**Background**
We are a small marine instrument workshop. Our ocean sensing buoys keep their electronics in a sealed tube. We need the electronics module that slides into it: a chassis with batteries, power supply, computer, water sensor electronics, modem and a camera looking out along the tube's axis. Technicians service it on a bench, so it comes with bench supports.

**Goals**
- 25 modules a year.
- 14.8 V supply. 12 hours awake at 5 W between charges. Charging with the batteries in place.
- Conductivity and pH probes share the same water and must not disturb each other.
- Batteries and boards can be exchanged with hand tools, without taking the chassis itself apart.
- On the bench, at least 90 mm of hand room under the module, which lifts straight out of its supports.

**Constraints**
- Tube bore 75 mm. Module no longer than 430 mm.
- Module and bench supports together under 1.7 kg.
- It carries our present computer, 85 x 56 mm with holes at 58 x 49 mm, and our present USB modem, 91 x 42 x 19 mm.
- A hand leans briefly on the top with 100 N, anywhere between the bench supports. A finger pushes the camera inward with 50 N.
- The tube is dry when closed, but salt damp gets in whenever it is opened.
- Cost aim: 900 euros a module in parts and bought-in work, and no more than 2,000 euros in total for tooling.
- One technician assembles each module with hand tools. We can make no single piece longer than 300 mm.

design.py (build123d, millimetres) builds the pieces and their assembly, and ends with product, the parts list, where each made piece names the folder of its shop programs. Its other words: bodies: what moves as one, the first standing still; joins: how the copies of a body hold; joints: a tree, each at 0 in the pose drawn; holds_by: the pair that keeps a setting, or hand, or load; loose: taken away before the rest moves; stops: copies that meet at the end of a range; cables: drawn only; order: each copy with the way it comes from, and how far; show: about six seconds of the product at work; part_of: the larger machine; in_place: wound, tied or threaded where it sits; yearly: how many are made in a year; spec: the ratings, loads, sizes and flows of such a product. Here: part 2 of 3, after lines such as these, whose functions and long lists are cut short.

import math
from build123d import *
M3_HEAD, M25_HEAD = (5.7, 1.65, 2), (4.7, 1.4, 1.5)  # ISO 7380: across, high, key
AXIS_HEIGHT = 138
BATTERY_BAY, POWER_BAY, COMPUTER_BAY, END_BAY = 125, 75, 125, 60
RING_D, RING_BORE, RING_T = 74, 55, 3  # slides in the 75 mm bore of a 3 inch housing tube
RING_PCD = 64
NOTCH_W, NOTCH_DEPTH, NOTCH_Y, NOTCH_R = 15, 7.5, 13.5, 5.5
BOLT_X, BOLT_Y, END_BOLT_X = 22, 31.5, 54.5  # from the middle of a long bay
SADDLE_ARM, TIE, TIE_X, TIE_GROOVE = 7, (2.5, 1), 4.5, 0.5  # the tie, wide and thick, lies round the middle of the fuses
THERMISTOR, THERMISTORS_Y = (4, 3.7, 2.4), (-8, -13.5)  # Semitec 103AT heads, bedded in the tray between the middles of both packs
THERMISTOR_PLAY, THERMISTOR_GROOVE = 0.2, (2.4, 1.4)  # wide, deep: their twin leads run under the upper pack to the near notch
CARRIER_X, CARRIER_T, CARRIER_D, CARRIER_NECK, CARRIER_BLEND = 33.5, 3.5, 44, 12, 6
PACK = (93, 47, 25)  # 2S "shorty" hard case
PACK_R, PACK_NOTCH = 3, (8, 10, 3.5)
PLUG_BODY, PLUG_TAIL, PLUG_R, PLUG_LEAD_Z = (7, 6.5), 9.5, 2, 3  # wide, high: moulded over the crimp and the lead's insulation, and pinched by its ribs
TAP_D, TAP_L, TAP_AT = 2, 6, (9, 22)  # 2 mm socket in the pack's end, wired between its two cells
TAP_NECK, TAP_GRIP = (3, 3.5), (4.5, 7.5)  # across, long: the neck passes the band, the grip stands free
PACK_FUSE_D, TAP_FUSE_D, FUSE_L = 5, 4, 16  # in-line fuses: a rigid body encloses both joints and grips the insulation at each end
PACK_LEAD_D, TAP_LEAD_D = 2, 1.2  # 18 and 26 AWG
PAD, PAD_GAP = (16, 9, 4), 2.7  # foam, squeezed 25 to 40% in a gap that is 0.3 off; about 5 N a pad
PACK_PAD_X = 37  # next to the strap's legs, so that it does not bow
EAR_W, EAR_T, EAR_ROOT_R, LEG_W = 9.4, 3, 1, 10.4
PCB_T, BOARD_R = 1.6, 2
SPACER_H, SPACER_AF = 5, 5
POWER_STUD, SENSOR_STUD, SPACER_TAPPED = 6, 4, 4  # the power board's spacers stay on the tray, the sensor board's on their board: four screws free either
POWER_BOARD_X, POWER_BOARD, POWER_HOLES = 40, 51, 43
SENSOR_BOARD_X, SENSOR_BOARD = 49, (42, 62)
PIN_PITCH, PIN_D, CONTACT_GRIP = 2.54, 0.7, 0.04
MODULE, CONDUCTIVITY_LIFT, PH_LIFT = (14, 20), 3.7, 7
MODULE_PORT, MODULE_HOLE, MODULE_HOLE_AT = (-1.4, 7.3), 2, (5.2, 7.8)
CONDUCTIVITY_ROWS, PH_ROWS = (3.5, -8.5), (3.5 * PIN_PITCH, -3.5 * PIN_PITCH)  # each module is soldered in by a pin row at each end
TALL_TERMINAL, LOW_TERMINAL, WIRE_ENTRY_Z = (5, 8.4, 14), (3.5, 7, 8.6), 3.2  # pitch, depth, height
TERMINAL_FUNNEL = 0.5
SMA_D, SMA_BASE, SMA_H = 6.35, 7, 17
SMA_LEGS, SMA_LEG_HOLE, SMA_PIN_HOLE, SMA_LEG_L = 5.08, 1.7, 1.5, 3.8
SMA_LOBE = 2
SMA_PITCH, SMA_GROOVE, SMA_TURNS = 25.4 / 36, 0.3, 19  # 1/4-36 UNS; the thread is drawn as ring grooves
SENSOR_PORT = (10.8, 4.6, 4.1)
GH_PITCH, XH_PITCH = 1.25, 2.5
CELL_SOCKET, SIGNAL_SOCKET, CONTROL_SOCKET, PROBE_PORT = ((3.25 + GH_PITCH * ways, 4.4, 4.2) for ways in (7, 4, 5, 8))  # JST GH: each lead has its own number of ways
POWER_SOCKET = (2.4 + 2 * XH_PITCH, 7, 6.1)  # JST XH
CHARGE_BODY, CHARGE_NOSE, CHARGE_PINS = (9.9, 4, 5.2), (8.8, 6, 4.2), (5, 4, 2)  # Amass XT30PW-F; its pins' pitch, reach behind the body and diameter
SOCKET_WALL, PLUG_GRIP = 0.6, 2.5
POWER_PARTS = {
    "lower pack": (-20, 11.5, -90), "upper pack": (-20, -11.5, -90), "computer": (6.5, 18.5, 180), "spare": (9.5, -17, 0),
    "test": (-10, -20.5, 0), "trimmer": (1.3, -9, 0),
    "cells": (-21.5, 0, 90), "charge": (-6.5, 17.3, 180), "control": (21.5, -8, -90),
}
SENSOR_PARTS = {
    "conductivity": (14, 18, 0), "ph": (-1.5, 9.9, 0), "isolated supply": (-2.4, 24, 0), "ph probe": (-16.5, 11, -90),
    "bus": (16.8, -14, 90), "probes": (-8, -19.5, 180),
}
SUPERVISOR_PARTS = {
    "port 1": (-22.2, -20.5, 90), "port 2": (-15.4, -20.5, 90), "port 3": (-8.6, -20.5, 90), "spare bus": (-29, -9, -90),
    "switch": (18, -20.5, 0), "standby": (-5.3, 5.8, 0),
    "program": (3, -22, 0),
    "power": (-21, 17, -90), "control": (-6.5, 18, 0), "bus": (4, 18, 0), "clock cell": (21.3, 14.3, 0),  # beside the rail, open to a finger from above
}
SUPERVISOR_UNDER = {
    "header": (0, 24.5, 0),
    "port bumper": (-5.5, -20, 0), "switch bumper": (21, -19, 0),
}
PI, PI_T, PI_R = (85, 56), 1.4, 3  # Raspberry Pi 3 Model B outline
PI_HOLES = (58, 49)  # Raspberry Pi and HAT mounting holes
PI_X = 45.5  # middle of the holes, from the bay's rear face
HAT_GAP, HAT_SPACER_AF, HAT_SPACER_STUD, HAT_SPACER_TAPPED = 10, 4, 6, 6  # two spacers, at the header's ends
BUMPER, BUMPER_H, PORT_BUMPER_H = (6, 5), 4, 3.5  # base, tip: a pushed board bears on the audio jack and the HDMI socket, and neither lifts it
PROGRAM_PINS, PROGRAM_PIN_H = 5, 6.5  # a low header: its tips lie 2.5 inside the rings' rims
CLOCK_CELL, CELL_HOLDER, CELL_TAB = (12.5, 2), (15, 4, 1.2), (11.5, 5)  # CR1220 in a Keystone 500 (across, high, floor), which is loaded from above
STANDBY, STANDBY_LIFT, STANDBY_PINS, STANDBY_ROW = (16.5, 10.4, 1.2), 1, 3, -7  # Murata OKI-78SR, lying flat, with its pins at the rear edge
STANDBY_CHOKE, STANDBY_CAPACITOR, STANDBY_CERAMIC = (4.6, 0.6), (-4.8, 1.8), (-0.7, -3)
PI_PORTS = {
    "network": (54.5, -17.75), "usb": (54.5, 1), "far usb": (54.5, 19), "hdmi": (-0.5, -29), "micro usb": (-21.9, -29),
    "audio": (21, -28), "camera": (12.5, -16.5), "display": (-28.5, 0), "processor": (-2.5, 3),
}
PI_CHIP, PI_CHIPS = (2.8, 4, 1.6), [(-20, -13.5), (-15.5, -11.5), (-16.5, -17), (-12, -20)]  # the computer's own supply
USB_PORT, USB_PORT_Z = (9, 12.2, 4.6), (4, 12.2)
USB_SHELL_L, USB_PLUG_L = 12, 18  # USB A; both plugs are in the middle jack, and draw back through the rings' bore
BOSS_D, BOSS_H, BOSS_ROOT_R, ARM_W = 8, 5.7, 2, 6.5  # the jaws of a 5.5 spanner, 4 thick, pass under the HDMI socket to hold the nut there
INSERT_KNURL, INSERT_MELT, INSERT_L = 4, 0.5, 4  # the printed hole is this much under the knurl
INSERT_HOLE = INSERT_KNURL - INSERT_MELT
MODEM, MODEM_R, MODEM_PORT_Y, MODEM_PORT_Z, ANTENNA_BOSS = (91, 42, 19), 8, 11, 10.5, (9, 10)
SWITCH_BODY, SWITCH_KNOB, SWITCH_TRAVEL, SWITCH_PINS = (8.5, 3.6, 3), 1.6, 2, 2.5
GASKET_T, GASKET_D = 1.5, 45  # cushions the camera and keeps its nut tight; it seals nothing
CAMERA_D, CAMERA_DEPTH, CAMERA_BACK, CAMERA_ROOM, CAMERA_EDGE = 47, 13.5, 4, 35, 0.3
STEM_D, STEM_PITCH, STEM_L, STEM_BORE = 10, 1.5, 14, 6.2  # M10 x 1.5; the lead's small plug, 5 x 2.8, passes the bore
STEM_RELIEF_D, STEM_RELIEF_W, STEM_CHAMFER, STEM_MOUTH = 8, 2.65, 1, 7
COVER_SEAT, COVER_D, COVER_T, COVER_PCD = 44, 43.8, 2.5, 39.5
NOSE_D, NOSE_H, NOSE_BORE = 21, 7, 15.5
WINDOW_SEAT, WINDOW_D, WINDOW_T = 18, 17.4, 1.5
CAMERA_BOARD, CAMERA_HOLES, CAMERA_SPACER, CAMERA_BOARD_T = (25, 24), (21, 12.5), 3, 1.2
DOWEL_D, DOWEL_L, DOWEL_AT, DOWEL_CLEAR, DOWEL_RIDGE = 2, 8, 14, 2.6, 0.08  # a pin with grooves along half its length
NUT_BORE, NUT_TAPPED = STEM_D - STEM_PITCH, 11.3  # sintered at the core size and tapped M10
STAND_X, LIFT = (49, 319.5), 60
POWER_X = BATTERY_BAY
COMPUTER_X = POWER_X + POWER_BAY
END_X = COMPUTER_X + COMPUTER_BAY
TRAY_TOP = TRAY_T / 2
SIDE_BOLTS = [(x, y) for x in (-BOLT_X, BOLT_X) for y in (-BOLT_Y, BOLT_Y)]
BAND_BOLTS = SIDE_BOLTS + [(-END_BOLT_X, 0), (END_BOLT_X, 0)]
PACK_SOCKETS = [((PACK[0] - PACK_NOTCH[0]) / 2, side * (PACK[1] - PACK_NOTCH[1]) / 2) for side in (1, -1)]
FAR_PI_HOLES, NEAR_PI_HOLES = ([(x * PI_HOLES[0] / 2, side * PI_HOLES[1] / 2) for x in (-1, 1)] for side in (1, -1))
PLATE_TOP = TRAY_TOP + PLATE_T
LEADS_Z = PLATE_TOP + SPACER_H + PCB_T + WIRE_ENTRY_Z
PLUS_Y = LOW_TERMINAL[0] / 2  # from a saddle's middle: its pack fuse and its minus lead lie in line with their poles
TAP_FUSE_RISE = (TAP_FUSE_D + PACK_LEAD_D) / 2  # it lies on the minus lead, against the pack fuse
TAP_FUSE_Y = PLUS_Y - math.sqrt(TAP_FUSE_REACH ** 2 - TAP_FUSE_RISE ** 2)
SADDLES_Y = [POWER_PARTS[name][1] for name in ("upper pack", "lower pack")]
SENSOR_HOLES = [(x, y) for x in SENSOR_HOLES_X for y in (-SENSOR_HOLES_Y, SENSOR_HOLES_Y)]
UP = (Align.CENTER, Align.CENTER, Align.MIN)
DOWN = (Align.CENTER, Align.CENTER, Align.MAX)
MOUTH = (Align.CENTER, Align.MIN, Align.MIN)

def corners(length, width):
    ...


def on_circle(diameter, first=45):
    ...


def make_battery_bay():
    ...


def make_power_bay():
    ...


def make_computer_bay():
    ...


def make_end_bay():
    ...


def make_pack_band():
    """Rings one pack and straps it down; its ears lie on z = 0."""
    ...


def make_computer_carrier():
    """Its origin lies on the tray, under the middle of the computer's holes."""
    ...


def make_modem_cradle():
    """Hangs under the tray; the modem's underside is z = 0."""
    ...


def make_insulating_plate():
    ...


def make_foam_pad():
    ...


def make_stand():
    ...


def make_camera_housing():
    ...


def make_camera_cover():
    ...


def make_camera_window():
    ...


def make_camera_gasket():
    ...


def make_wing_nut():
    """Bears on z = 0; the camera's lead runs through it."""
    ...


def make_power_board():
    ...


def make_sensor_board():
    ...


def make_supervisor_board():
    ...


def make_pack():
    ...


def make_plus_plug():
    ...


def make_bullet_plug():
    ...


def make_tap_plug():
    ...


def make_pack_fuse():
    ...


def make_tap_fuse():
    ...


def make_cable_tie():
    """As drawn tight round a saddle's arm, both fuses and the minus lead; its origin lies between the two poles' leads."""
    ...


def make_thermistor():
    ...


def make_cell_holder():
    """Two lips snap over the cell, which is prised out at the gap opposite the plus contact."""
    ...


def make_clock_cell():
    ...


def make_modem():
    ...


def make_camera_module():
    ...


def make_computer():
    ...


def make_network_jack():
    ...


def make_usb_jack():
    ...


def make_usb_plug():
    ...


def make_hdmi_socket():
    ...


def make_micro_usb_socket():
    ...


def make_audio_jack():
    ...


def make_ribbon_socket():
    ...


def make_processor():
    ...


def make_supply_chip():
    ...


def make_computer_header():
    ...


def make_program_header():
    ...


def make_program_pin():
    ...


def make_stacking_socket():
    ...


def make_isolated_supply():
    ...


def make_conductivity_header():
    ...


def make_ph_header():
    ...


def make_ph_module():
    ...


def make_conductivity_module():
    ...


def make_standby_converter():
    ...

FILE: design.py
def make_standby_ceramic():
    with BuildPart() as capacitor:
        Box(3.2, 2.5, 2.2, align=UP)
    return capacitor.part


def make_standby_choke():
    with BuildPart() as choke:
        with BuildSketch():
            RectangleRounded(7, 7, 1)
        extrude(amount=2.8)
    return choke.part


def make_standby_capacitor():
    with BuildPart() as can:
        Box(6.6, 6.6, 1, align=UP)
        Cylinder(3.15, 3, align=UP)
    return can.part


def screw_terminal(pitch, depth, height):
    """Two poles, with the wire entries toward -y."""
    shoulder = 0.55 * height
    with BuildPart() as terminal:
        with BuildSketch(Plane.YZ):
            with BuildLine():
                Polyline((-depth / 2, 0), (depth / 2, 0), (depth / 2, shoulder), (0.28 * depth, height), (-0.32 * depth, height), (-depth / 2, shoulder), close=True)
            make_face()
        extrude(amount=pitch, both=True)
        with GridLocations(pitch, 0, 2, 1):
            with Locations((0, 0, height)):
                Cylinder(0.34 * pitch, 1.5, align=DOWN, mode=Mode.SUBTRACT)
                Box(0.6, 0.6 * pitch, 2.2, align=DOWN, mode=Mode.SUBTRACT)
            with Locations((0, -depth / 2, WIRE_ENTRY_Z)):
                Box(0.7 * pitch, depth, 0.8 * pitch, mode=Mode.SUBTRACT)
    return terminal.part


def make_tall_terminal():
    with BuildPart() as terminal:
        add(screw_terminal(*TALL_TERMINAL))
        mouths = terminal.faces().sort_by(Axis.Y)[0].inner_wires()
        chamfer([edge for mouth in mouths for edge in mouth.edges()], TERMINAL_FUNNEL)
    return terminal.part


def make_low_terminal():
    return screw_terminal(*LOW_TERMINAL)


def sma_base(height):
    with BuildPart() as base:
        Box(SMA_BASE, SMA_BASE, height, align=UP)
        with Locations((0, 0), *corners(SMA_LEGS, SMA_LEGS)):
            Box(1, 1, SMA_LEG_L, align=DOWN)
    return base.part


def make_test_socket():
    with BuildPart() as socket:
        add(sma_base(1.6))
        with PolarLocations(SMA_BASE / 2 + SMA_LOBE - 0.3, 4):  # the flange is waisted between its legs
            Cylinder(SMA_LOBE, 1.6, align=UP, mode=Mode.SUBTRACT)
        Cylinder(SMA_D / 2, SMA_H, align=UP)  # SMA: 1/4-36 UNS
        chamfer(socket.edges().sort_by(Axis.Z)[-1], 0.5)
        with BuildSketch(Plane.XZ):
            with Locations(*[(SMA_D / 2, SMA_H - (turn + 1.5) * SMA_PITCH) for turn in range(SMA_TURNS)]):
                RegularPolygon(SMA_GROOVE, 3, rotation=180)
        revolve(axis=Axis.Z, mode=Mode.SUBTRACT)
        with Locations((0, 0, SMA_H)):
            Cylinder(2.3, 2, align=DOWN, mode=Mode.SUBTRACT)
    return socket.part


def make_probe_socket():
    with BuildPart() as socket:
        add(sma_base(SMA_BASE))
        with Locations(Plane.XZ), Locations((0, SMA_BASE / 2)):
            Cylinder(SMA_D / 2, 11.5, align=UP)  # SMA: 1/4-36 UNS
            with Locations((0, 0, 11.5)):
                Cylinder(2.3, 2, align=DOWN, mode=Mode.SUBTRACT)
    return socket.part


def make_trimmer():
    with BuildPart() as trimmer:
        Box(9.5, 4.8, 10, align=UP)
        with Locations((-3.5, 1.1, 10)):
            Cylinder(1.1, 1.5, align=UP)
            with Locations((0, 0, 1.5)):
                Box(0.5, 2.2, 0.7, align=DOWN, mode=Mode.SUBTRACT)
    return trimmer.part


def make_sensor_port():
    with BuildPart() as port:
        Box(*SENSOR_PORT, align=UP)
        with Locations((0, 0, SENSOR_PORT[2])):
            Box(SENSOR_PORT[0] - 3, SENSOR_PORT[1] - 1.4, 3, align=DOWN, mode=Mode.SUBTRACT)
            with Locations((0, SENSOR_PORT[1] / 2)):
                Box(3, 2, 1.2, align=DOWN, mode=Mode.SUBTRACT)  # key
    return port.part


def side_socket(width, depth, height):
    with BuildPart() as socket:
        Box(width, depth, height, align=UP)
        with Locations((0, -depth / 2, SOCKET_WALL)):
            Box(width - 2 * SOCKET_WALL, depth - 1, height - 2 * SOCKET_WALL, align=MOUTH, mode=Mode.SUBTRACT)
            Box(1, depth - 1, height, align=MOUTH, mode=Mode.SUBTRACT)  # keyway
    return socket.part


def side_plug(width, depth, height):
    with BuildPart() as plug:
        with Locations((0, -depth / 2 - PLUG_GRIP, SOCKET_WALL)):
            Box(width - 2 * SOCKET_WALL + CONTACT_GRIP, depth - 1 + PLUG_GRIP, height - 2 * SOCKET_WALL, align=MOUTH)
            Box(1, depth - 1 + PLUG_GRIP, height - SOCKET_WALL, align=MOUTH)  # key
    return plug.part


def make_signal_socket():
    return side_socket(*SIGNAL_SOCKET)


def make_bus_socket():
    return side_socket(*SIGNAL_SOCKET)


def make_signal_plug():
    return side_plug(*SIGNAL_SOCKET)


def make_control_socket():
    return side_socket(*CONTROL_SOCKET)


def make_control_plug():
    return side_plug(*CONTROL_SOCKET)


def make_cell_socket():
    return side_socket(*CELL_SOCKET)


def make_cell_plug():
    return side_plug(*CELL_SOCKET)


def make_probe_port():
    return side_socket(*PROBE_PORT)


def make_charge_socket():
    """Its origin lies between its two solder pins."""
    pitch, reach, pin_d = CHARGE_PINS
    middle = CHARGE_BODY[2] / 2
    with BuildPart() as socket:
        for (width, depth, height), start in ((CHARGE_BODY, reach), (CHARGE_NOSE, reach + CHARGE_BODY[1])):
            with BuildSketch(Plane.XZ.offset(start)) as section:
                with Locations((0, middle)):
                    Rectangle(width, height)
                chamfer(section.vertices().group_by(Axis.X)[-1], height / 4)  # key, on the minus side
            extrude(amount=depth)
        with Locations(Plane.XZ), Locations((0, middle)), GridLocations(pitch, 0, 2, 1):
            Cylinder(pin_d / 2, reach, align=UP)
            with Locations((0, 0, reach + CHARGE_BODY[1])):
                Cylinder(pin_d / 2, CHARGE_NOSE[1], align=UP, mode=Mode.SUBTRACT)
        with GridLocations(pitch, 0, 2, 1):
            Box(pin_d, pin_d, middle + pin_d / 2, align=UP)
    return socket.part


def make_power_socket():
    return side_socket(*POWER_SOCKET)


def make_power_plug():
    return side_plug(*POWER_SOCKET)


def make_switch_body():
    with BuildPart() as body:
        Box(*SWITCH_BODY, align=UP)
        with Locations((0, 0, 1)):
            Box(2 * SWITCH_KNOB + SWITCH_TRAVEL, SWITCH_KNOB + 0.1, 1.2, align=UP, mode=Mode.SUBTRACT)
            Box(SWITCH_KNOB + SWITCH_TRAVEL, SWITCH_KNOB + 0.1, SWITCH_BODY[2], align=UP, mode=Mode.SUBTRACT)
        with Locations((0, -SWITCH_BODY[1] / 2)), GridLocations(SWITCH_PINS, 0, 3, 1):
            Box(0.6, 3.6, 0.4, align=UP)
    return body.part


def make_switch_slider():
    with BuildPart() as slider:
        with Locations((0, 0, 1.05)):
            Box(2 * SWITCH_KNOB - 0.2, SWITCH_KNOB, 1.1, align=UP)
            Box(SWITCH_KNOB, SWITCH_KNOB, SWITCH_BODY[2] + 1, align=UP)
    return slider.part


# ======================================================================= Standard parts
def button_screw(d, length, head_d, head_h, key):
    """ISO 7380."""
    with BuildPart() as screw:
        with BuildSketch(Plane.XZ):
            with BuildLine():
                Polyline((0.22 * head_d, head_h), (0, head_h), (0, -length), (0.38 * d, -length), (d / 2, 0.12 * d - length), (d / 2, 0), (head_d / 2, 0), (head_d / 2, 0.2 * head_h))
                RadiusArc((head_d / 2, 0.2 * head_h), (0.22 * head_d, head_h), -0.55 * head_d)
            make_face()
        revolve(axis=Axis.Z)
        with BuildSketch(Plane.XY.offset(head_h)):
            RegularPolygon(key / 2, 6, major_radius=False)
        extrude(amount=-0.65 * head_h, mode=Mode.SUBTRACT)
    return screw.part


def make_ring_screw():
    return button_screw(3, 12, *M3_HEAD)


def make_clamp_screw():
    return button_screw(3, 16, *M3_HEAD)


def make_board_screw():
    return button_screw(3, 6, *M3_HEAD)


def make_power_screw():
    return button_screw(3, 5, *M3_HEAD)


def make_computer_screw():
    return button_screw(2.5, 6, *M25_HEAD)


def make_supervisor_screw():
    return button_screw(2.5, 6, *M25_HEAD)


def pan_screw(length):
    """ISO 7045, M2."""
    with BuildPart() as screw:
        Cylinder(2, 1.6, align=UP)
        fillet(screw.edges().sort_by(Axis.Z)[-1], 0.85)
        Cylinder(1, length, align=DOWN)
        with Locations((0, 0, 1.6)):
            Box(2, 0.5, 1, align=DOWN, mode=Mode.SUBTRACT)
            Box(0.5, 2, 1, align=DOWN, mode=Mode.SUBTRACT)
    return screw.part


def make_module_screw():
    return pan_screw(8)


def make_cover_screw():
    return pan_screw(6)


def m3_nut(hexagon_h, height):
    with BuildPart() as nut:
        with BuildSketch():
            RegularPolygon(2.75, 6, major_radius=False)
        extrude(amount=hexagon_h)
        if height > hexagon_h:
            with Locations((0, 0, hexagon_h)):
                Cone(2.6, 2.2, height - hexagon_h, align=UP)
        Cylinder(1.5, height, align=UP, mode=Mode.SUBTRACT)
    return nut.part


def make_lock_nut():
    return m3_nut(2.4, 4)


def make_board_nut():
    return m3_nut(2.4, 2.4)


def stud_spacer(d, across_flats, height, stud, tapped):
    """Male-female; the stud points to -z."""
    with BuildPart() as spacer:
        with BuildSketch():
            RegularPolygon(across_flats / 2, 6, major_radius=False)
        extrude(amount=height)
        Cylinder(d / 2, stud, align=DOWN)
        with Locations((0, 0, height)):
            Hole(d / 2, tapped)
    return spacer.part


def make_board_spacer():
    return stud_spacer(3, SPACER_AF, SPACER_H, SENSOR_STUD, SPACER_TAPPED)


def make_power_spacer():
    return stud_spacer(3, SPACER_AF, SPACER_H, POWER_STUD, SPACER_TAPPED)


def make_stack_spacer():
    return stud_spacer(2.5, HAT_SPACER_AF, HAT_GAP, HAT_SPACER_STUD, HAT_SPACER_TAPPED)


def rubber_foot(height):
    with BuildPart() as bumper:
        Cone(BUMPER[1] / 2, BUMPER[0] / 2, height, align=DOWN)
    return bumper.part


def make_bumper():
    return rubber_foot(BUMPER_H)


def make_port_bumper():
    return rubber_foot(PORT_BUMPER_H)


def make_insert():
    with BuildPart() as insert:
        Cylinder(INSERT_HOLE / 2, INSERT_L, align=DOWN)  # the knurl, which melts into the boss, is left off
        Hole(1.25)
    return insert.part


def make_dowel():
    with BuildPart() as dowel:
        Cylinder(DOWEL_D / 2, DOWEL_L, align=UP)
        chamfer(dowel.edges().filter_by(GeomType.CIRCLE), 0.2)
        with Locations((0, 0, DOWEL_L - 0.2)):  # the three ridges are drawn as a collar
            Cylinder((DOWEL_D + DOWEL_RIDGE) / 2, DOWEL_L / 2 - 0.4, align=DOWN)
    return dowel.part


# ======================================================================= Assembly
PI_Z = TRAY_TOP + BOSS_H
HAT_Z = PI_Z + PI_T + HAT_GAP
MODEM_Z = -TRAY_TOP - PAD_GAP - MODEM[2]
CAMERA_X = END_X + CARRIER_X + CARRIER_T + GASKET_T
FLIP = Rot(180, 0, 0)
ALONG_X = Plane.YZ.location
AGAINST_X = ALONG_X * Rot(0, 180, 0)
UPRIGHT = Pos(0, -SIGNAL_SOCKET[2] / 2, SIGNAL_SOCKET[1] / 2) * Rot(-90, 0, 0)  # a GH socket with its mouth away from the board

axis = Pos(0, 0, AXIS_HEIGHT)
battery_middle = axis * Pos(BATTERY_BAY / 2, 0, 0)
computer_middle = axis * Pos(COMPUTER_X + COMPUTER_BAY / 2, 0, 0)
pack_seats = [battery_middle * turn * Pos(0, 0, TRAY_TOP) for turn in (Location(), FLIP)]
power_tray = axis * Pos(POWER_X + POWER_BOARD_X, 0, 0)
power_board = power_tray * Pos(0, 0, PLATE_TOP + SPACER_H)
sensor_tray = axis * Pos(POWER_X + SENSOR_BOARD_X, 0, 0)
sensor_board = sensor_tray * FLIP * Pos(0, 0, TRAY_TOP + SPACER_H)
computer_tray = axis * Pos(COMPUTER_X + PI_X, 0, 0)
computer = computer_tray * Pos(0, 0, PI_Z)
supervisor = computer_tray * Pos(0, 0, HAT_Z)
camera = axis * Pos(CAMERA_X, 0, 0) * ALONG_X
cover = camera * Pos(0, 0, CAMERA_DEPTH - COVER_T)
wing_nut = axis * Pos(END_X + CARRIER_X, 0, 0) * AGAINST_X


def on_top(board, x, y, turn=0, thickness=PCB_T):
    return board * Pos(x, y, thickness) * Rot(0, 0, turn)


def on_power(name):
    return on_top(power_board, *POWER_PARTS[name])


def on_sensor(name):
    return on_top(sensor_board, *SENSOR_PARTS[name])


def on_supervisor(name):
    return on_top(supervisor, *SUPERVISOR_PARTS[name])


def under_supervisor(name):
    return on_top(supervisor, *SUPERVISOR_UNDER[name], thickness=0) * Rot(0, 180, 0)


def on_computer(name, turn=0):
    return on_top(computer, *PI_PORTS[name], turn, PI_T)


signal_places = [on_sensor("bus"), on_supervisor("bus") * UPRIGHT]
control_places = [on_power("control") * UPRIGHT, on_supervisor("control") * UPRIGHT]
cell_place = on_power("cells") * UPRIGHT
plus_places, minus_places = ([seat * Pos(x, y, PACK[2] - PACK_NOTCH[2]) for seat in pack_seats] for x, y in PACK_SOCKETS)
tap_places = [seat * Pos(PACK[0] / 2, *TAP_AT) * ALONG_X for seat in pack_seats]
tie_places = [axis * Pos(POWER_X + TIE_X, y, LEADS_Z) for y in SADDLES_Y]
pack_fuses = [place * Pos(0, PLUS_Y, 0) * ALONG_X for place in tie_places]
tap_fuses = [place * Pos(0, TAP_FUSE_Y, TAP_FUSE_RISE) * ALONG_X for place in tie_places]
thermistor_places = [battery_middle * Pos(0, y, 0) for y in THERMISTORS_Y]
usb_places = [on_computer(name, 90) for name in ("usb", "far usb")]
standby_top = on_supervisor("standby") * Pos(0, 0, STANDBY_LIFT + STANDBY[2])
joints_x = (POWER_X, COMPUTER_X, END_X)

if __name__ == "__main__":
    stand, band, pack, foam_pad = make_stand(), make_pack_band(), make_pack(), make_foam_pad()
    plus_plug, bullet_plug, tap_plug, cable_tie = make_plus_plug(), make_bullet_plug(), make_tap_plug(), make_cable_tie()
    pack_fuse, tap_fuse, thermistor = make_pack_fuse(), make_tap_fuse(), make_thermistor()
    ring_screw, clamp_screw, lock_nut, board_nut = make_ring_screw(), make_clamp_screw(), make_lock_nut(), make_board_nut()
    board_spacer, power_spacer, stack_spacer, insert = make_board_spacer(), make_power_spacer(), make_stack_spacer(), make_insert()
    board_screw, power_screw, computer_screw, supervisor_screw = make_board_screw(), make_power_screw(), make_computer_screw(), make_supervisor_screw()
    module_screw, cover_screw = make_module_screw(), make_cover_screw()
    tall_terminal, low_terminal = make_tall_terminal(), make_low_terminal()
    conductivity_header, ph_header, supply_chip = make_conductivity_header(), make_ph_header(), make_supply_chip()
    control_socket, control_plug = make_control_socket(), make_control_plug()
    sensor_port, signal_socket, signal_plug = make_sensor_port(), make_signal_socket(), make_signal_plug()
    usb_jack, usb_plug, ribbon_socket, program_pin = make_usb_jack(), make_usb_plug(), make_ribbon_socket(), make_program_pin()
    assembly = Compound(children=[
        *[Pos(x, 0, 0) * stand for x in STAND_X],  # Stand
        axis * make_battery_bay(),  # Battery bay-1
        axis * Pos(POWER_X, 0, 0) * make_power_bay(),  # Power bay-1
        axis * Pos(COMPUTER_X, 0, 0) * make_computer_bay(),  # Computer bay-1
        axis * Pos(END_X, 0, 0) * make_end_bay(),  # End bay-1
        *[axis * Pos(x - RING_T, y, z) * AGAINST_X * ring_screw for x in joints_x for y, z in on_circle(RING_PCD)],  # Ring screw
        *[axis * Pos(x + RING_T, y, z) * ALONG_X * lock_nut for x in joints_x for y, z in on_circle(RING_PCD)],  # Lock nut

        *[seat * pack for seat in pack_seats],  # Pack
        *[seat * band for seat in pack_seats],  # Pack band
        *[seat * Pos(x, 0, PACK[2]) * foam_pad for seat in pack_seats for x in (-PACK_PAD_X, PACK_PAD_X)],  # Foam pad
        *[place * plus_plug for place in plus_places],  # Plus plug
        *[place * pack_fuse for place in pack_fuses],  # Pack fuse
        *[place * bullet_plug for place in minus_places],  # Bullet plug
        *[place * tap_plug for place in tap_places],  # Tap plug
        *[place * tap_fuse for place in tap_fuses],  # Tap fuse
        *[place * cable_tie for place in tie_places],  # Cable tie
        *[place * thermistor for place in thermistor_places],  # Thermistor
        *[pack_seats[0] * Pos(x, y, EAR_T) * clamp_screw for x, y in BAND_BOLTS],  # Clamp screw
        *[pack_seats[1] * Pos(x, y, EAR_T) * lock_nut for x, y in BAND_BOLTS],  # Lock nut

        axis * Pos(POWER_X, 0, TRAY_TOP) * make_insulating_plate(),  # Insulating plate-1
        power_board * make_power_board(),  # Power board-1
        *[power_tray * Pos(x, y, PLATE_TOP) * power_spacer for x, y in corners(POWER_HOLES, POWER_HOLES)],  # Power spacer
        *[power_tray * Pos(x, y, -TRAY_TOP) * FLIP * board_nut for x, y in corners(POWER_HOLES, POWER_HOLES)],  # Board nut
        *[on_top(power_board, x, y) * power_screw for x, y in corners(POWER_HOLES, POWER_HOLES)],  # Power screw
        *[on_power(name) * low_terminal for name in ("lower pack", "upper pack")],  # Low terminal
        *[on_power(name) * tall_terminal for name in ("computer", "spare")],  # Tall terminal
        on_power("test") * make_test_socket(),  # Test socket-1
        on_power("charge") * make_charge_socket(),  # Charge socket-1
        cell_place * make_cell_socket(),  # Cell socket-1
        cell_place * make_cell_plug(),  # Cell plug-1
        on_power("trimmer") * make_trimmer(),  # Trimmer-1

        sensor_board * make_sensor_board(),  # Sensor board-1
        *[sensor_board * Pos(x, y, 0) * FLIP * board_spacer for x, y in SENSOR_HOLES],  # Board spacer
        *[on_top(sensor_board, x, y) * board_nut for x, y in SENSOR_HOLES],  # Board nut
        *[sensor_tray * Pos(x, y, PLATE_TOP) * board_screw for x, y in SENSOR_HOLES],  # Board screw
        *[on_sensor("conductivity") * Pos(0, y, 0) * conductivity_header for y in CONDUCTIVITY_ROWS],  # Conductivity header
        on_sensor("conductivity") * Pos(0, 0, CONDUCTIVITY_LIFT) * make_conductivity_module(),  # Conductivity module-1
        on_sensor("conductivity") * Pos(*MODULE_PORT, CONDUCTIVITY_LIFT + PCB_T) * sensor_port,  # Sensor port-1
        *[on_sensor("ph") * Pos(0, y, 0) * ph_header for y in PH_ROWS],  # pH header
        on_sensor("ph") * Pos(0, 0, PH_LIFT) * make_ph_module(),  # pH module-1
        on_sensor("isolated supply") * make_isolated_supply(),  # Isolated supply-1
        on_sensor("probes") * UPRIGHT * make_probe_port(),  # Probe port-1
        on_sensor("ph probe") * make_probe_socket(),  # Probe socket-1

        computer_tray * Pos(0, 0, TRAY_TOP) * make_computer_carrier(),  # Computer carrier-1
        *[computer * Pos(x, y, 0) * insert for x, y in corners(*PI_HOLES)],  # Insert
        computer * make_computer(),  # Computer-1
        on_computer("network", 90) * make_network_jack(),  # Network jack-1
        *[place * usb_jack for place in usb_places],  # USB jack
        on_computer("hdmi") * make_hdmi_socket(),  # HDMI socket-1
        on_computer("micro usb") * make_micro_usb_socket(),  # Micro USB socket-1
        on_computer("audio") * make_audio_jack(),  # Audio jack-1

        *[on_computer(name) * ribbon_socket for name in ("camera", "display")],  # Ribbon socket
        on_computer("processor") * make_processor(),  # Processor-1
        *[on_top(computer, x, y, 0, PI_T) * supply_chip for x, y in PI_CHIPS],  # Supply chip
        on_top(computer, *SUPERVISOR_UNDER["header"], PI_T) * make_computer_header(),  # Computer header-1
        *[usb_places[0] * Pos(0, 0, z) * usb_plug for z in USB_PORT_Z],  # USB plug
        *[on_top(computer, x, y, 0, PI_T) * stack_spacer for x, y in FAR_PI_HOLES],  # Stack spacer
        *[on_top(computer, x, y, 0, PI_T) * computer_screw for x, y in NEAR_PI_HOLES],  # Computer screw

        supervisor * make_supervisor_board(),  # Supervisor board-1
        *[on_top(supervisor, x, y) * supervisor_screw for x, y in FAR_PI_HOLES],  # Supervisor screw
        under_supervisor("switch bumper") * FLIP * make_bumper(),  # Bumper-1
        under_supervisor("port bumper") * FLIP * make_port_bumper(),  # Port bumper-1
        on_supervisor("clock cell") * make_cell_holder(),  # Cell holder-1
        on_supervisor("clock cell") * Pos(0, 0, CELL_HOLDER[2]) * make_clock_cell(),  # Clock cell-1
        under_supervisor("header") * make_stacking_socket(),  # Stacking socket-1
        on_supervisor("power") * make_power_socket(),  # Power socket-1
        on_supervisor("power") * make_power_plug(),  # Power plug-1
        *[place * signal_socket for place in (signal_places[0], on_supervisor("spare bus"))],  # Signal socket
        signal_places[1] * make_bus_socket(),  # Bus socket-1
        *[place * signal_plug for place in signal_places],  # Signal plug
        *[place * control_socket for place in control_places],  # Control socket
        *[place * control_plug for place in control_places],  # Control plug
        *[on_supervisor(f"port {n}") * sensor_port for n in (1, 2, 3)],  # Sensor port
        on_supervisor("program") * make_program_header(),  # Program header-1
        *[on_supervisor("program") * place * program_pin for place in GridLocations(PIN_PITCH, 0, PROGRAM_PINS, 1)],  # Program pin
        on_supervisor("standby") * make_standby_converter(),  # Standby converter-1
        standby_top * Pos(STANDBY_CHOKE) * make_standby_choke(),  # Standby choke-1
        standby_top * Pos(STANDBY_CAPACITOR) * make_standby_capacitor(),  # Standby capacitor-1
        standby_top * Pos(STANDBY_CERAMIC) * make_standby_ceramic(),  # Standby ceramic-1
        on_supervisor("switch") * make_switch_body(),  # Switch body-1
        on_supervisor("switch") * Pos(-SWITCH_TRAVEL / 2, 0, 0) * make_switch_slider(),  # Switch slider-1

        computer_middle * Pos(0, 0, MODEM_Z) * make_modem_cradle(),  # Modem cradle-1
        computer_middle * Pos(0, 0, MODEM_Z) * make_modem(),  # Modem-1
        *[computer_middle * Pos(x, 0, MODEM_Z + MODEM[2]) * foam_pad for x in (-BOLT_X, BOLT_X)],  # Foam pad
        *[computer_middle * Pos(x, y, -TRAY_TOP - EAR_T) * FLIP * clamp_screw for x, y in SIDE_BOLTS],  # Clamp screw
        *[computer_middle * Pos(x, y, TRAY_TOP + EAR_T) * lock_nut for x, y in SIDE_BOLTS],  # Lock nut

        camera * make_camera_housing(),  # Camera housing-1
        camera * Pos(0, 0, -GASKET_T) * make_camera_gasket(),  # Camera gasket-1
        camera * Pos(0, -DOWEL_AT, CAMERA_BACK - DOWEL_L) * make_dowel(),  # Dowel-1
        camera * Pos(0, 0, CAMERA_BACK) * make_camera_module(),  # Camera module-1
        *[camera * Pos(x, y, CAMERA_BACK + CAMERA_SPACER + CAMERA_BOARD_T) * module_screw for x, y in corners(*CAMERA_HOLES)],  # Module screw
        cover * make_camera_cover(),  # Camera cover-1
        cover * Pos(0, 0, COVER_T + NOSE_H - WINDOW_T) * make_camera_window(),  # Camera window-1
        *[cover * Pos(x, y, COVER_T) * cover_screw for x, y in on_circle(COVER_PCD)],  # Cover screw
        wing_nut * make_wing_nut(),  # Wing nut-1
    ])


# ======================================================================= Product
WHITE, BLACK, GREEN, IVORY, STEEL = "#dcdcdc plastic", "#2e2e2e plastic", "#12a832 plastic", "#dcd8c8 plastic", "stainless steel"
PI_NAME = "Raspberry Pi 3 Model B single-board computer with memory card, 5 V 2.5 A"
STANDBY_NAME = "step-down converter module Murata OKI-78SR-3.3/1.5-W36H-C, 36 V in, 3.3 V 1.5 A out, 5 mA idle"
HEADER_NAME = "low pin header 1 x 5 at 2.54, 6.5 high, with 4 mm posts"
SWITCH_NAME = "slide switch SPDT with detent, 30 V 0.3 A"


def made(name, material, finish, **more):
    return {name: {"folder": name.lower().replace(" ", "_"), "material": material, "finish": finish, **more}}


def bought(name, what, finish, grams, **more):
    return {name: {"bought": what, "finish": finish, "grams": grams, **more}}


def standard(name, what, finish=STEEL):
    return {name: {"bought": what, "finish": finish}}


def thread(male, d, pitch, start, end, x=0, y=0):
    return {"male": male, "d": d, "pitch": pitch, "from": [x, y, start], "to": [x, y, end]}


def copies(name, first, last):
    return [f"{name}-{n}" for n in range(first, last + 1)]


def put(what, way, travel):
    return {"put": [what] if isinstance(what, str) else what, "from": list(way), "travel": travel}


def slide_in(what, *moves):
    return {"put": [what], "path": [list(move) for move in moves]}


def group(name, first, *steps):
    return {"group": name, "steps": [{"put": [first] if isinstance(first, str) else first}, *steps]}


def point(x, y, z, *way):
    """A cable's point, about the chassis axis, and the way it runs there."""
    return ["chassis", [x, y, AXIS_HEIGHT + z], list(way)]


def end(place, x, y, z, *way):
    """A cable's point on a terminal or plug."""
    return ["chassis", [round(v, 2) for v in (place * Pos(x, y, z)).position], list(way)]


def plug_end(place, socket, *way, across=0):
    return end(place, across, -socket[1] / 2 - PLUG_GRIP, socket[2] / 2, *way)


def terminal_end(name, terminal, pole, *way, out=0):
    return end(on_power(name), (pole - 1.5) * terminal[0], -out, WIRE_ENTRY_Z, *way)


def bullet_end(place):
    return end(place, PLUG_TAIL, 0, PLUG_LEAD_Z, *FRONT)


def tap_end(place):
    return end(place, 0, 0, TAP_NECK[1] + TAP_GRIP[1], *FRONT)


def fuse_end(place, side):
    """The end toward the pack (side -1) or toward the board (1)."""
    return end(place, 0, 0, side * FUSE_L / 2, *FRONT)


def in_tie(place):
    """A minus lead lies beside the pack fuse, under the tap fuse."""
    return [end(place, x, -PLUS_Y, 0, *FRONT) for x in (-TIE[0], TIE[0])]


def in_groove(place):
    """From a thermistor's head to the notch."""
    return [end(place, x, 0, TRAY_TOP - THERMISTOR_GROOVE[1] / 2, *FRONT) for x in (THERMISTOR[0] / 2, BATTERY_BAY / 2 - NOTCH_DEPTH)]


def cell_end(way):
    """At this way of the seven in the cell plug."""
    return plug_end(cell_place, CELL_SOCKET, *BELOW, across=(way - 4) * GH_PITCH)


def usb_end(port):
    return end(usb_places[0], 0, USB_PORT[0] - USB_SHELL_L - USB_PLUG_L, USB_PORT_Z[port], *FRONT)


def lead(d, colour, *points):
    return {"d": d, "finish": f"{colour} rubber", "through": list(points)}


ABOVE, BELOW, REAR, FRONT, NEAR, FAR = (0, 0, 1), (0, 0, -1), (-1, 0, 0), (1, 0, 0), (0, -1, 0), (0, 1, 0)
PACK_PLUGS = [name for piece in ("Plus plug", "Pack fuse", "Bullet plug", "Tap plug", "Tap fuse") for name in copies(piece, 1, 2)]
ON_POWER_BOARD = [*copies("Low terminal", 1, 2), *copies("Tall terminal", 1, 2), "Test socket-1", "Trimmer-1", "Charge socket-1", "Cell socket-1", "Control socket-1"]
ON_SENSOR_BOARD = [*copies("Conductivity header", 1, 2), *copies("pH header", 1, 2), "Isolated supply-1", "Probe port-1", "Probe socket-1", "Signal socket-1"]
ON_SUPERVISOR = [*copies("Sensor port", 2, 4), "Power socket-1", "Control socket-2", "Bus socket-1", "Signal socket-2", "Cell holder-1"]
BUMPERS = ["Bumper-1", "Port bumper-1"]
PROGRAM_HEADER = ["Program header-1", *copies("Program pin", 1, PROGRAM_PINS)]
COMPUTER_UNIT = ["Computer-1", "Network jack-1", *copies("USB jack", 1, 2), "HDMI socket-1", "Micro USB socket-1", "Audio jack-1", *copies("Ribbon socket", 1, 2), "Processor-1",
                 *copies("Supply chip", 1, len(PI_CHIPS)), "Computer header-1"]
STANDBY_UNIT = ["Standby converter-1", "Standby choke-1", "Standby capacitor-1", "Standby ceramic-1"]
CAMERA_PARTS = ["Camera housing-1", "Camera gasket-1", "Dowel-1", "Camera module-1", *copies("Module screw", 1, 4), "Camera cover-1", "Camera window-1", *copies("Cover screw", 1, 4), "Wing nut-1"]
PLUGS = {"Power plug-1": "Power socket-1", "Cell plug-1": "Cell socket-1", "Signal plug-1": "Signal socket-1", "Signal plug-2": "Bus socket-1",
         "Control plug-1": "Control socket-1", "Control plug-2": "Control socket-2"}
switch_at = list(on_supervisor("switch").position)

product = {
    "name": "Ocean sensing buoy electronics module",
    "yearly": 25,
    "part_of": "ocean sensing buoy",
    "pieces": {
        **made("Stand", "PA12", "#484848 paint"),
        **made("Battery bay", "PA12", WHITE),
        **made("Power bay", "PA12", WHITE),
        **made("Computer bay", "PA12", WHITE),
        **made("End bay", "PA12", WHITE),
        **made("Pack band", "PA12", WHITE),
        **made("Computer carrier", "PA12", WHITE),
        **made("Modem cradle", "PA12", WHITE),
        **made("Wing nut", "PA12", "#6f8a90 plastic", threads=[thread(False, STEM_D, STEM_PITCH, 0, NUT_TAPPED)]),
        **made("Insulating plate", "PET", "#bccad0 plastic"),
        **made("Foam pad", "foam", "white foam"),
        **made("Camera housing", "aluminium 6061-T6", "#383838 anodised", threads=[thread(True, STEM_D, STEM_PITCH, -STEM_L, -STEM_RELIEF_W)]),
        **made("Camera cover", "aluminium 6061-T6", "#383838 anodised"),
        **made("Camera window", "acrylic", "clear"),
        **made("Camera gasket", "rubber EPDM", "black rubber"),
        **made("Power board", "FR4", GREEN),
        **made("Sensor board", "FR4", "#4f8a7e plastic"),
        **made("Supervisor board", "FR4", GREEN),

        **bought("Pack", "lithium polymer battery pack 2S 7.4 V 5 Ah, shorty hard case 93 x 47 x 25, with 5, 4 and 2 mm sockets", BLACK, 215),
        **bought("Modem", "cellular USB modem 5 V 2.5 W, 91 x 42 x 19, with its lead, its own antenna and a socket for another", BLACK, 75),
        **bought("Camera module", "USB camera module 25 x 24 with M12 lens and spacers, 5 V 1 W", BLACK, 12),
        **bought("Computer", PI_NAME, "#0c8a2a plastic", 22),
        **bought("Network jack", PI_NAME, "#c4c8e4 paint", 5),
        **bought("USB jack", PI_NAME, "#c4c8e4 paint", 4.5),
        **bought("HDMI socket", PI_NAME, "#c4c8e4 paint", 1.5),
        **bought("Micro USB socket", PI_NAME, "#c4c8e4 paint", 0.3),
        **bought("Audio jack", PI_NAME, BLACK, 0.7),
        **bought("Ribbon socket", PI_NAME, "#b4b8d0 plastic", 0.6),
        **bought("Processor", PI_NAME, BLACK, 0.6),
        **bought("Supply chip", PI_NAME, BLACK, 0.05),
        **bought("Computer header", PI_NAME, BLACK, 2.5),
        **bought("Conductivity module", "conductivity probe module 14 x 20, I2C, 3.3 V", GREEN, 2),
        **bought("pH module", "pH probe module Atlas Scientific EZO-pH, 14 x 20, serial, 3.3 V", "#b8500f plastic", 2),
        **bought("Isolated supply", "isolated DC converter MEE1S0303SC, 3.3 V to 3.3 V, 1 W", BLACK, 1.3),
        **bought("Standby converter", STANDBY_NAME, "#087820 plastic", 1),
        **bought("Standby choke", STANDBY_NAME, "#4a4a4a plastic", 0.6),
        **bought("Standby capacitor", STANDBY_NAME, "#707070 plastic", 0.3),
        **bought("Standby ceramic", STANDBY_NAME, "#b89878 plastic", 0.1),
        **bought("Switch body", SWITCH_NAME, "#8c90a0 paint", 0.3),
        **bought("Switch slider", SWITCH_NAME, BLACK, 0.05),
        **bought("Tall terminal", "screw terminal block, 2 poles at 5 mm, 17 A", "#3cc878 plastic", 3),
        **bought("Low terminal", "screw terminal block, 2 poles at 3.5 mm, 10 A", "#2ca060 plastic", 1.2),
        **bought("Test socket", "SMA socket, upright, long thread", "gold", 3),
        **bought("Probe socket", "SMA socket, right angle", "gold", 3.5),
        **bought("Trimmer", "multi-turn trimmer 3296W, 200 ohm", "#1560b8 plastic", 1),
        **bought("Sensor port", "JST GH socket, 6 ways, upright", IVORY, 0.3),
        **bought("Probe port", "JST GH socket, 8 ways, upright", IVORY, 0.4),
        **bought("Signal socket", "JST GH socket, 4 ways, side entry, 1 A", IVORY, 0.2),
        **bought("Bus socket", "JST GH socket, 4 ways, upright, 1 A", IVORY, 0.2),
        **bought("Signal plug", "JST GH keyed plug, 4 ways, 1 A", IVORY, 0.1),
        **bought("Control socket", "JST GH socket, 5 ways, upright, 1 A", IVORY, 0.3),
        **bought("Control plug", "JST GH keyed plug, 5 ways, 1 A", IVORY, 0.1),
        **bought("Cell socket", "JST GH socket, 7 ways, upright, 1 A", IVORY, 0.4),
        **bought("Cell plug", "JST GH keyed plug, 7 ways, 1 A", IVORY, 0.2),
        **bought("Charge socket", "keyed power socket Amass XT30PW-F, 2 poles, side entry, 15 A", "#d8b820 plastic", 1.5),
        **bought("Power socket", "JST XH socket, 2 ways, side entry, 3 A", IVORY, 0.4),
        **bought("Power plug", "JST XH keyed plug, 2 ways, 3 A", IVORY, 0.3),
        **bought("Program header", HEADER_NAME, BLACK, 0.1),
        **bought("Program pin", HEADER_NAME, "gold", 0.03),
        **bought("Stacking socket", "pin socket 2 x 20 at 2.54, 7.1 high", BLACK, 3),
        **bought("Conductivity header", "board-to-board pin strip 1 x 5 at 2.54, 3.7 high", BLACK, 0.3),
        **bought("pH header", "board-to-board pin strip 1 x 3 at 2.54, 7 high", BLACK, 0.2),
        **bought("USB plug", "USB A plug, moulded on its lead", BLACK, 5),
        **bought("Plus plug", "right-angle bullet plug 5 mm, 60 A, with a ribbed insulating grip moulded on its 18 AWG lead", BLACK, 2),
        **bought("Bullet plug", "right-angle bullet plug 4 mm, 40 A, with a ribbed insulating grip moulded on its 18 AWG lead", BLACK, 1.5),
        **bought("Tap plug", "bullet plug 2 mm, 10 A, with a ribbed insulating grip moulded on its 26 AWG lead", BLACK, 0.3),
        **bought("Pack fuse", "in-line fuse 4 A 125 V, in a rigid moulded body 5 x 16 on 18 AWG lead", BLACK, 0.6),
        **bought("Tap fuse", "in-line fuse 1 A 125 V, in a rigid moulded body 4 x 16 on 26 AWG lead", BLACK, 0.4),
        **bought("Thermistor", "NTC thermistor 10 kOhm, Semitec 103AT, on an insulated twin lead", BLACK, 0.1),
        **bought("Cell holder", "coin cell holder Keystone 500, 12 mm, loaded from above", BLACK, 0.6, material="PA6"),
        **bought("Clock cell", "lithium coin cell CR1220, 3 V", STEEL, 0.8),
        **bought("Cable tie", "nylon cable tie 2.5 x 100", WHITE, 0.2, material="PA6"),
        **bought("Dowel", "grooved pin 2 x 8, ISO 8745", STEEL, 0.2, material="stainless steel 303"),
        **bought("Board spacer", "brass hexagon spacer M3 x 5, male-female, stud 4", "brass", 0.9, material="brass C360",
                 threads=[thread(True, 3, 0.5, 0, -SENSOR_STUD), thread(False, 3, 0.5, SPACER_H, SPACER_H - SPACER_TAPPED)]),
        **bought("Power spacer", "brass hexagon spacer M3 x 5, male-female, stud 6", "brass", 1, material="brass C360",
                 threads=[thread(True, 3, 0.5, 0, -POWER_STUD), thread(False, 3, 0.5, SPACER_H, SPACER_H - SPACER_TAPPED)]),
        **bought("Stack spacer", "blackened brass hexagon spacer M2.5 x 10, male-female", "#2e2e2e paint", 1.1, material="brass C360",
                 threads=[thread(True, 2.5, 0.45, 0, -HAT_SPACER_STUD), thread(False, 2.5, 0.45, HAT_GAP, HAT_GAP - HAT_SPACER_TAPPED)]),

        **standard("Ring screw", "ISO7380 M3x12"),
        **standard("Clamp screw", "ISO7380 M3x16"),
        **standard("Lock nut", "ISO10511 M3"),
        **standard("Board nut", "ISO4032 M3", "brass"),
        **standard("Board screw", "ISO7380 M3x6", "brass"),
        **standard("Power screw", "ISO7380 M3x5", "brass"),
        **standard("Computer screw", "ISO7380 M2.5x6", "brass"),
        **standard("Supervisor screw", "ISO7380 M2.5x6", "blackened steel"),
        **standard("Bumper", "FOOT 6x4", "black rubber"),
        **standard("Port bumper", "FOOT 6x3.5", "black rubber"),
        **standard("Module screw", "ISO7045 M2x8"),
        **standard("Cover screw", "ISO7045 M2x6"),
        **standard("Insert", "INSERT M2.5x4", "brass"),
    },
    "bodies": {
        "rear stand": ["Stand-1"],
        "front stand": ["Stand-2"],
        "chassis": [
            "Battery bay-1", "Power bay-1", "Computer bay-1", "End bay-1", *copies("Ring screw", 1, 12), *copies("Lock nut", 1, 22), *copies("Clamp screw", 1, 10),
            *copies("Pack", 1, 2), *copies("Pack band", 1, 2), *copies("Foam pad", 1, 6), *PACK_PLUGS, *copies("Cable tie", 1, 2), *copies("Thermistor", 1, 2),
            "Insulating plate-1", "Power board-1", *ON_POWER_BOARD, *copies("Power spacer", 1, 4), *copies("Power screw", 1, 4), *copies("Board nut", 1, 8),
            "Sensor board-1", *ON_SENSOR_BOARD, "Conductivity module-1", "Sensor port-1", "pH module-1", *copies("Board spacer", 1, 4), *copies("Board screw", 1, 4),
            "Computer carrier-1", *copies("Insert", 1, 4), *COMPUTER_UNIT, *copies("Stack spacer", 1, 2), *copies("Computer screw", 1, 2), *copies("USB plug", 1, 2),
            "Supervisor board-1", *ON_SUPERVISOR, *PROGRAM_HEADER, "Stacking socket-1", *STANDBY_UNIT, "Switch body-1", *copies("Supervisor screw", 1, 2), *BUMPERS, "Clock cell-1",
            *PLUGS, "Modem cradle-1", "Modem-1", *CAMERA_PARTS],
        "slider": ["Switch slider-1"],
    },
    "joins": [
        *[[part, "Power board-1", "solder"] for part in ON_POWER_BOARD],
        *[[part, "Sensor board-1", "solder"] for part in ON_SENSOR_BOARD],
        *[[part, "Supervisor board-1", "solder"] for part in (*ON_SUPERVISOR, *PROGRAM_HEADER, "Stacking socket-1", "Standby converter-1", "Switch body-1")],
        *[[part, "Computer-1", "solder"] for part in COMPUTER_UNIT[1:]],
        ["Sensor port-1", "Conductivity module-1", "solder"],
        *[[f"{kind} module-1", f"{kind} header-{n}", "solder"] for kind in ("Conductivity", "pH") for n in (1, 2)],
        *[[f"Cable tie-{n}", tied, "tie"] for n in (1, 2) for tied in ("Power bay-1", f"Pack fuse-{n}", f"Tap fuse-{n}")],
        # The thermistors' pockets are filled with heat-conducting silicone, struck off flush with the two faces on which the packs lie
        *[[thermistor_copy, "Battery bay-1", "glue"] for thermistor_copy in copies("Thermistor", 1, 2)],
        ["Clock cell-1", "Cell holder-1", "snap"],
        *[[plug, socket, "press"] for plug, socket in PLUGS.items()],
        *[[f"USB plug-{n}", "USB jack-1", "press"] for n in (1, 2)],
        *[[f"{kind} plug-{n}", f"Pack-{n}", "press"] for kind in ("Plus", "Bullet", "Tap") for n in (1, 2)],
        *[[insert_copy, "Computer carrier-1", "press"] for insert_copy in copies("Insert", 1, 4)],
        ["Dowel-1", "Camera housing-1", "press"],
        *[[f"Foam pad-{n}", holder, "glue"] for n, holder in enumerate(("Pack-1", "Pack-1", "Pack-2", "Pack-2", "Modem-1", "Modem-1"), 1)],
        *[[bumper_copy, "Supervisor board-1", "glue"] for bumper_copy in BUMPERS],
        ["Camera window-1", "Camera cover-1", "glue"],
    ],
    "joints": [
        {"name": "stand spacing", "type": "slide", "on": "rear stand", "moves": "front stand", "at": [STAND_X[1], 0, 0], "axis": [1, 0, 0], "range": [-80, 0], "loose": True},
        {"name": "lift out", "type": "slide", "on": "rear stand", "moves": "chassis", "at": [sum(STAND_X) / 2, 0, AXIS_HEIGHT], "axis": [0, 0, 1], "range": [0, LIFT], "loose": True},
        {"name": "main switch", "type": "slide", "on": "chassis", "moves": "slider", "at": switch_at, "axis": [1, 0, 0], "range": [0, SWITCH_TRAVEL], "holds_by": ["Switch body-1", "Switch slider-1"]},
    ],
    "stops": [{"joint": "main switch", "at": at, "between": ["Switch slider-1", "Switch body-1"]} for at in (0, SWITCH_TRAVEL)],
    # Rails
    #   Packs, 12 to 16.8 V: two in series, by four 18 AWG leads to the power board's low terminals, with a 4 A fuse in each plus lead.
    #     Two 26 AWG leads, each with a 1 A fuse in it, bring the taps between the cells. Fuses and minus leads are tied to the saddles, with a loop that lets each plug out.
    #   14.8 V, 2.6 A: behind the power board's protector, which cuts everything off when any one cell is under 3.0 V, over 3.5 A are drawn or the packs are over 65 C.
    #     After a flat cell or an overload it stays off until the charger is plugged in.
    #     It feeds the converter (1.4 A at most), the spare terminal (0.7 A, through its own very fast 1 A fuse; live only with the converter) and the control lead (0.2 A fuse).
    #   5.1 V, 3 A: the power board's converter, by two 22 AWG leads to the supervisor, and through its socket to the computer (2.5 A).
    #   3.3 V standby: the supervisor's module, fed through the control lead by the main switch and a 22 Ohm surge resistor, and past the switch for as long as the computer runs.
    #   3.3 V bus, 0.15 A: from the computer, with its I2C, by the bus lead to the sensor board. The pH module has an isolated supply, and talks through optocouplers.
    #   5 V USB: from the computer to the camera (0.2 A) and the modem (0.5 A), each by its USB lead.
    # The control lead (5 ways; the bus lead has 4) also carries the converter's enable and the second thermistor's signal.
    # Both thermistors lie between the packs, and share the cell plug with the taps: the first is the protector's, the second the supervisor's.
    # The supervisor's firmware, which is not part of this design, is to halt the computer and then drop the enable: at switch-off, under 13.2 V, or with the packs over 60 C.
    # The packs are charged where they lie, with the chassis out of its tube: a plain 16.8 V 2 A constant-current, constant-voltage charger plugs into the charge socket, on the far side.
    # Its current passes the protector even when that has cut off. The protector balances the cells, and stops the charge at 4.2 V a cell or over 50 C.
    # The modem uses its own antenna. Its socket for a mast antenna stays empty and faces the rings' bore; that antenna and its lead belong to the hull.
    # The upright SMA socket is a bench outlet of the 5.1 V, for the trimming.
    # There is no motor, brake or encoder. Leads of 0.9 are flat
    "cables": [
        # Upper pack: plus, minus, tap
        lead(PACK_LEAD_D, "red", bullet_end(plus_places[0]), point(121, 16, 21.5, 0.3, -0.7, -1), point(119.5, 10.5, 16.5, -0.7, -1, -0.4), point(114, 2.5, 18, -0.4, -1, 0.3),
             point(114, -7, 15, 0.7, -1, -1), fuse_end(pack_fuses[0], -1)),
        lead(PACK_LEAD_D, "red", fuse_end(pack_fuses[0], 1), terminal_end("upper pack", LOW_TERMINAL, 1, *FRONT)),
        lead(PACK_LEAD_D, "black", bullet_end(minus_places[0]), point(120, -19, 22.5, 0.4, -0.3, -1), point(118, -23, 13, -0.4, 0.2, -1), point(119, -16.5, 8.5, 0.7, 1, 0.1),
             *in_tie(tie_places[0]), terminal_end("upper pack", LOW_TERMINAL, 2, *FRONT)),
        lead(TAP_LEAD_D, "white", tap_end(tap_places[0]), point(126, 4.5, 23, 0.2, -1, 0), point(120.5, -3.5, 22.5, -1, -0.5, -0.2), point(115.5, -10, 17.5, 0.3, -1, -0.9), fuse_end(tap_fuses[0], -1)),
        lead(TAP_LEAD_D, "white", fuse_end(tap_fuses[0], 1), point(141, -13.5, 16, 0.9, -0.2, 1), point(144.5, -11, 23.5, 0.2, 1, 0.5), point(144.5, -5, 22, -0.2, 0.8, -1), cell_end(1)),
        # Lower pack: the same, up through the far notch
        lead(PACK_LEAD_D, "red", bullet_end(plus_places[1]), point(119, -17.5, -24.5, 1, 0.5, 0.8), point(122.5, -9, -16, 0.1, 1, 0.5), point(125, 5.5, -12, 0.3, 1, 0.3),
             point(123.5, 18, -1, -0.8, 0.4, 1), point(116.5, 18, 4.5, -0.9, -0.5, 1), point(115.5, 15.5, 8.5, 0.3, -0.7, 1), fuse_end(pack_fuses[1], -1)),
        lead(PACK_LEAD_D, "red", fuse_end(pack_fuses[1], 1), terminal_end("lower pack", LOW_TERMINAL, 1, *FRONT)),
        lead(PACK_LEAD_D, "black", bullet_end(minus_places[1]), point(120.5, 19, -21.5, 0.3, 0.3, 1), point(117.5, 23.5, -11.5, -0.6, -0.1, 1), point(115, 18.5, -5, 0.1, -1, 0.5),
             point(118.5, 12, -2.5, 0.7, -1, 0.8), point(120.5, 8.5, 8, 0.5, 0.2, 1), *in_tie(tie_places[1]), terminal_end("lower pack", LOW_TERMINAL, 2, *FRONT)),
        lead(TAP_LEAD_D, "grey", tap_end(tap_places[1]), point(128.5, -3.5, -18.5, 0.3, 1, 0.9), point(122.5, 13.5, -2.5, -1, 0.4, 1), point(115, 11.5, 11, 0.4, -0.4, 1), fuse_end(tap_fuses[1], -1)),
        lead(TAP_LEAD_D, "grey", fuse_end(tap_fuses[1], 1), point(142, 11.5, 17.5, 0.4, 0.4, 1), point(143.5, 11.5, 22, 0.4, -0.7, 1), point(144.5, 4.5, 22, -0.2, -0.8, -1), cell_end(7)),
        # Thermistors
        lead(0.9, "black", *in_groove(thermistor_places[0]), point(125.5, -5, 2.5, 1, 1, 0.4), point(132, 3.5, 15.5, 0.4, 0, 1), point(140, 1, 21, 1, -0.2, -0.4), cell_end(4.5)),
        lead(0.9, "black", *in_groove(thermistor_places[1]), point(129, -5, 4.5, 0.5, 0.8, 1), point(132, -1.5, 16.5, 0.5, 0, 1), point(140, -2, 21, 1, 0, -0.4), cell_end(2.5)),
        # 5.1 V, control, sensor bus and USB
        lead(1.6, "red", *[terminal_end("computer", TALL_TERMINAL, 1, *FAR, out=out) for out in (0, 3.5)], point(180.5, 30, 13, 1, 0.3, 0.1), point(201, 19, 17, 1, -0.4, 0.5),
             plug_end(on_supervisor("power"), POWER_SOCKET, *FRONT, across=XH_PITCH / 2)),
        lead(1.6, "black", *[terminal_end("computer", TALL_TERMINAL, 2, *FAR, out=out) for out in (0, 3.5)], point(179, 30.5, 10, 1, 0, -0.1), point(199.5, 21.5, 14.5, 1, -0.4, 0.5),
             plug_end(on_supervisor("power"), POWER_SOCKET, *FRONT, across=-XH_PITCH / 2)),
        lead(0.9, "black", plug_end(control_places[0], CONTROL_SOCKET, *ABOVE), point(207.5, 2, 25, 1, 0.5, 0.3), point(217.5, 7, 28, 1, 0.5, 0.3), plug_end(control_places[1], CONTROL_SOCKET, *BELOW)),
        lead(0.9, "grey", plug_end(signal_places[0], SIGNAL_SOCKET, *FRONT), point(206, 13, 6, 0.4, -0.1, 1), point(216, 12, 23.5, 1, 0, 0.5), point(229, 13.5, 28.5, 1, 0.2, 0.3),
             plug_end(signal_places[1], SIGNAL_SOCKET, *BELOW)),
        # The camera's lead has a loop on the far side, which lets the module be plugged on in front of its housing
        lead(2.8, "black", usb_end(0), point(331.5, 0, 11.5, 0.8, 0.1, 0), point(339, 3.5, 12, 1, 1, 0.2), point(343, 14, 12.5, 0.1, 1, -0.3), point(341, 24, 2.5, -0.4, 0.2, -1),
             point(337, 21, -6.5, -0.6, -1, -0.9), point(334.5, 11.5, -9.5, 0, -1, 0.1), point(338.5, 2, -4.5, 0.9, -0.7, 1), point(348, 0, 0, *FRONT), end(camera, 0, 0, CAMERA_BACK + 0.5, *FRONT)),
        lead(2.5, "black", usb_end(1), point(334.5, 5.5, 5.5, 0, 0.3, -1), end(computer_middle, (MODEM[0] + ANTENNA_BOSS[1]) / 2, MODEM_PORT_Y, MODEM_Z + MODEM_PORT_Z, *REAR)),
    ],
    # Screws that bear on nylon take 0.15 N m over the nut's own drag, about 15 MPa under the head. All without a lock nut get a drop of medium threadlocker.
    "order": [
        {"put": copies("Stand", 1, 2)},
        # The power unit gets its four pack leads, with their fuses and plugs, and its trimmer is set to 5.1 V into a dummy load, on the bench; later it comes out by its four screws.
        group("power unit", "Power board-1", put(ON_POWER_BOARD, ABOVE, 5)),
        group("conductivity unit", "Conductivity module-1", put("Sensor port-1", BELOW, 5)),  # it is bought with its port on
        group("sensor unit", "Sensor board-1", put(ON_SENSOR_BOARD, BELOW, 5), put(copies("Board spacer", 1, 4), ABOVE, 6), put(copies("Board nut", 5, 8), BELOW, 6),
              put("@conductivity unit", BELOW, 6), put("pH module-1", BELOW, 6)),
        group("supervisor unit", "Supervisor board-1", put(ON_SUPERVISOR, ABOVE, 5), put(PROGRAM_HEADER, ABOVE, 5), put(STANDBY_UNIT, ABOVE, 5), put(["Switch body-1", "Switch slider-1"], ABOVE, 5),
              put("Stacking socket-1", BELOW, 5), put(BUMPERS, BELOW, 5)),
        group("computer stack", "Computer carrier-1", put(copies("Insert", 1, 4), ABOVE, 6), put(COMPUTER_UNIT, ABOVE, 10), put([*copies("Stack spacer", 1, 2), *copies("Computer screw", 1, 2)], ABOVE, 10),
              put("@supervisor unit", ABOVE, 20), put(copies("Supervisor screw", 1, 2), ABOVE, 8)),
        group("modem unit", "Modem cradle-1", put("Modem-1", ABOVE, 25), put(copies("Foam pad", 5, 6), ABOVE, 5)),
        group("camera body", "Camera housing-1", put("Dowel-1", FRONT, 20), put("Camera gasket-1", REAR, 18)),
        group("camera lid", "Camera cover-1", put("Camera window-1", FRONT, 5)),
        group("upper pack", "Pack-1", put(copies("Foam pad", 1, 2), ABOVE, 5), put("Pack band-1", ABOVE, 32)),
        group("lower pack", "Pack-2", put(copies("Foam pad", 3, 4), BELOW, 5), put("Pack band-2", BELOW, 32)),
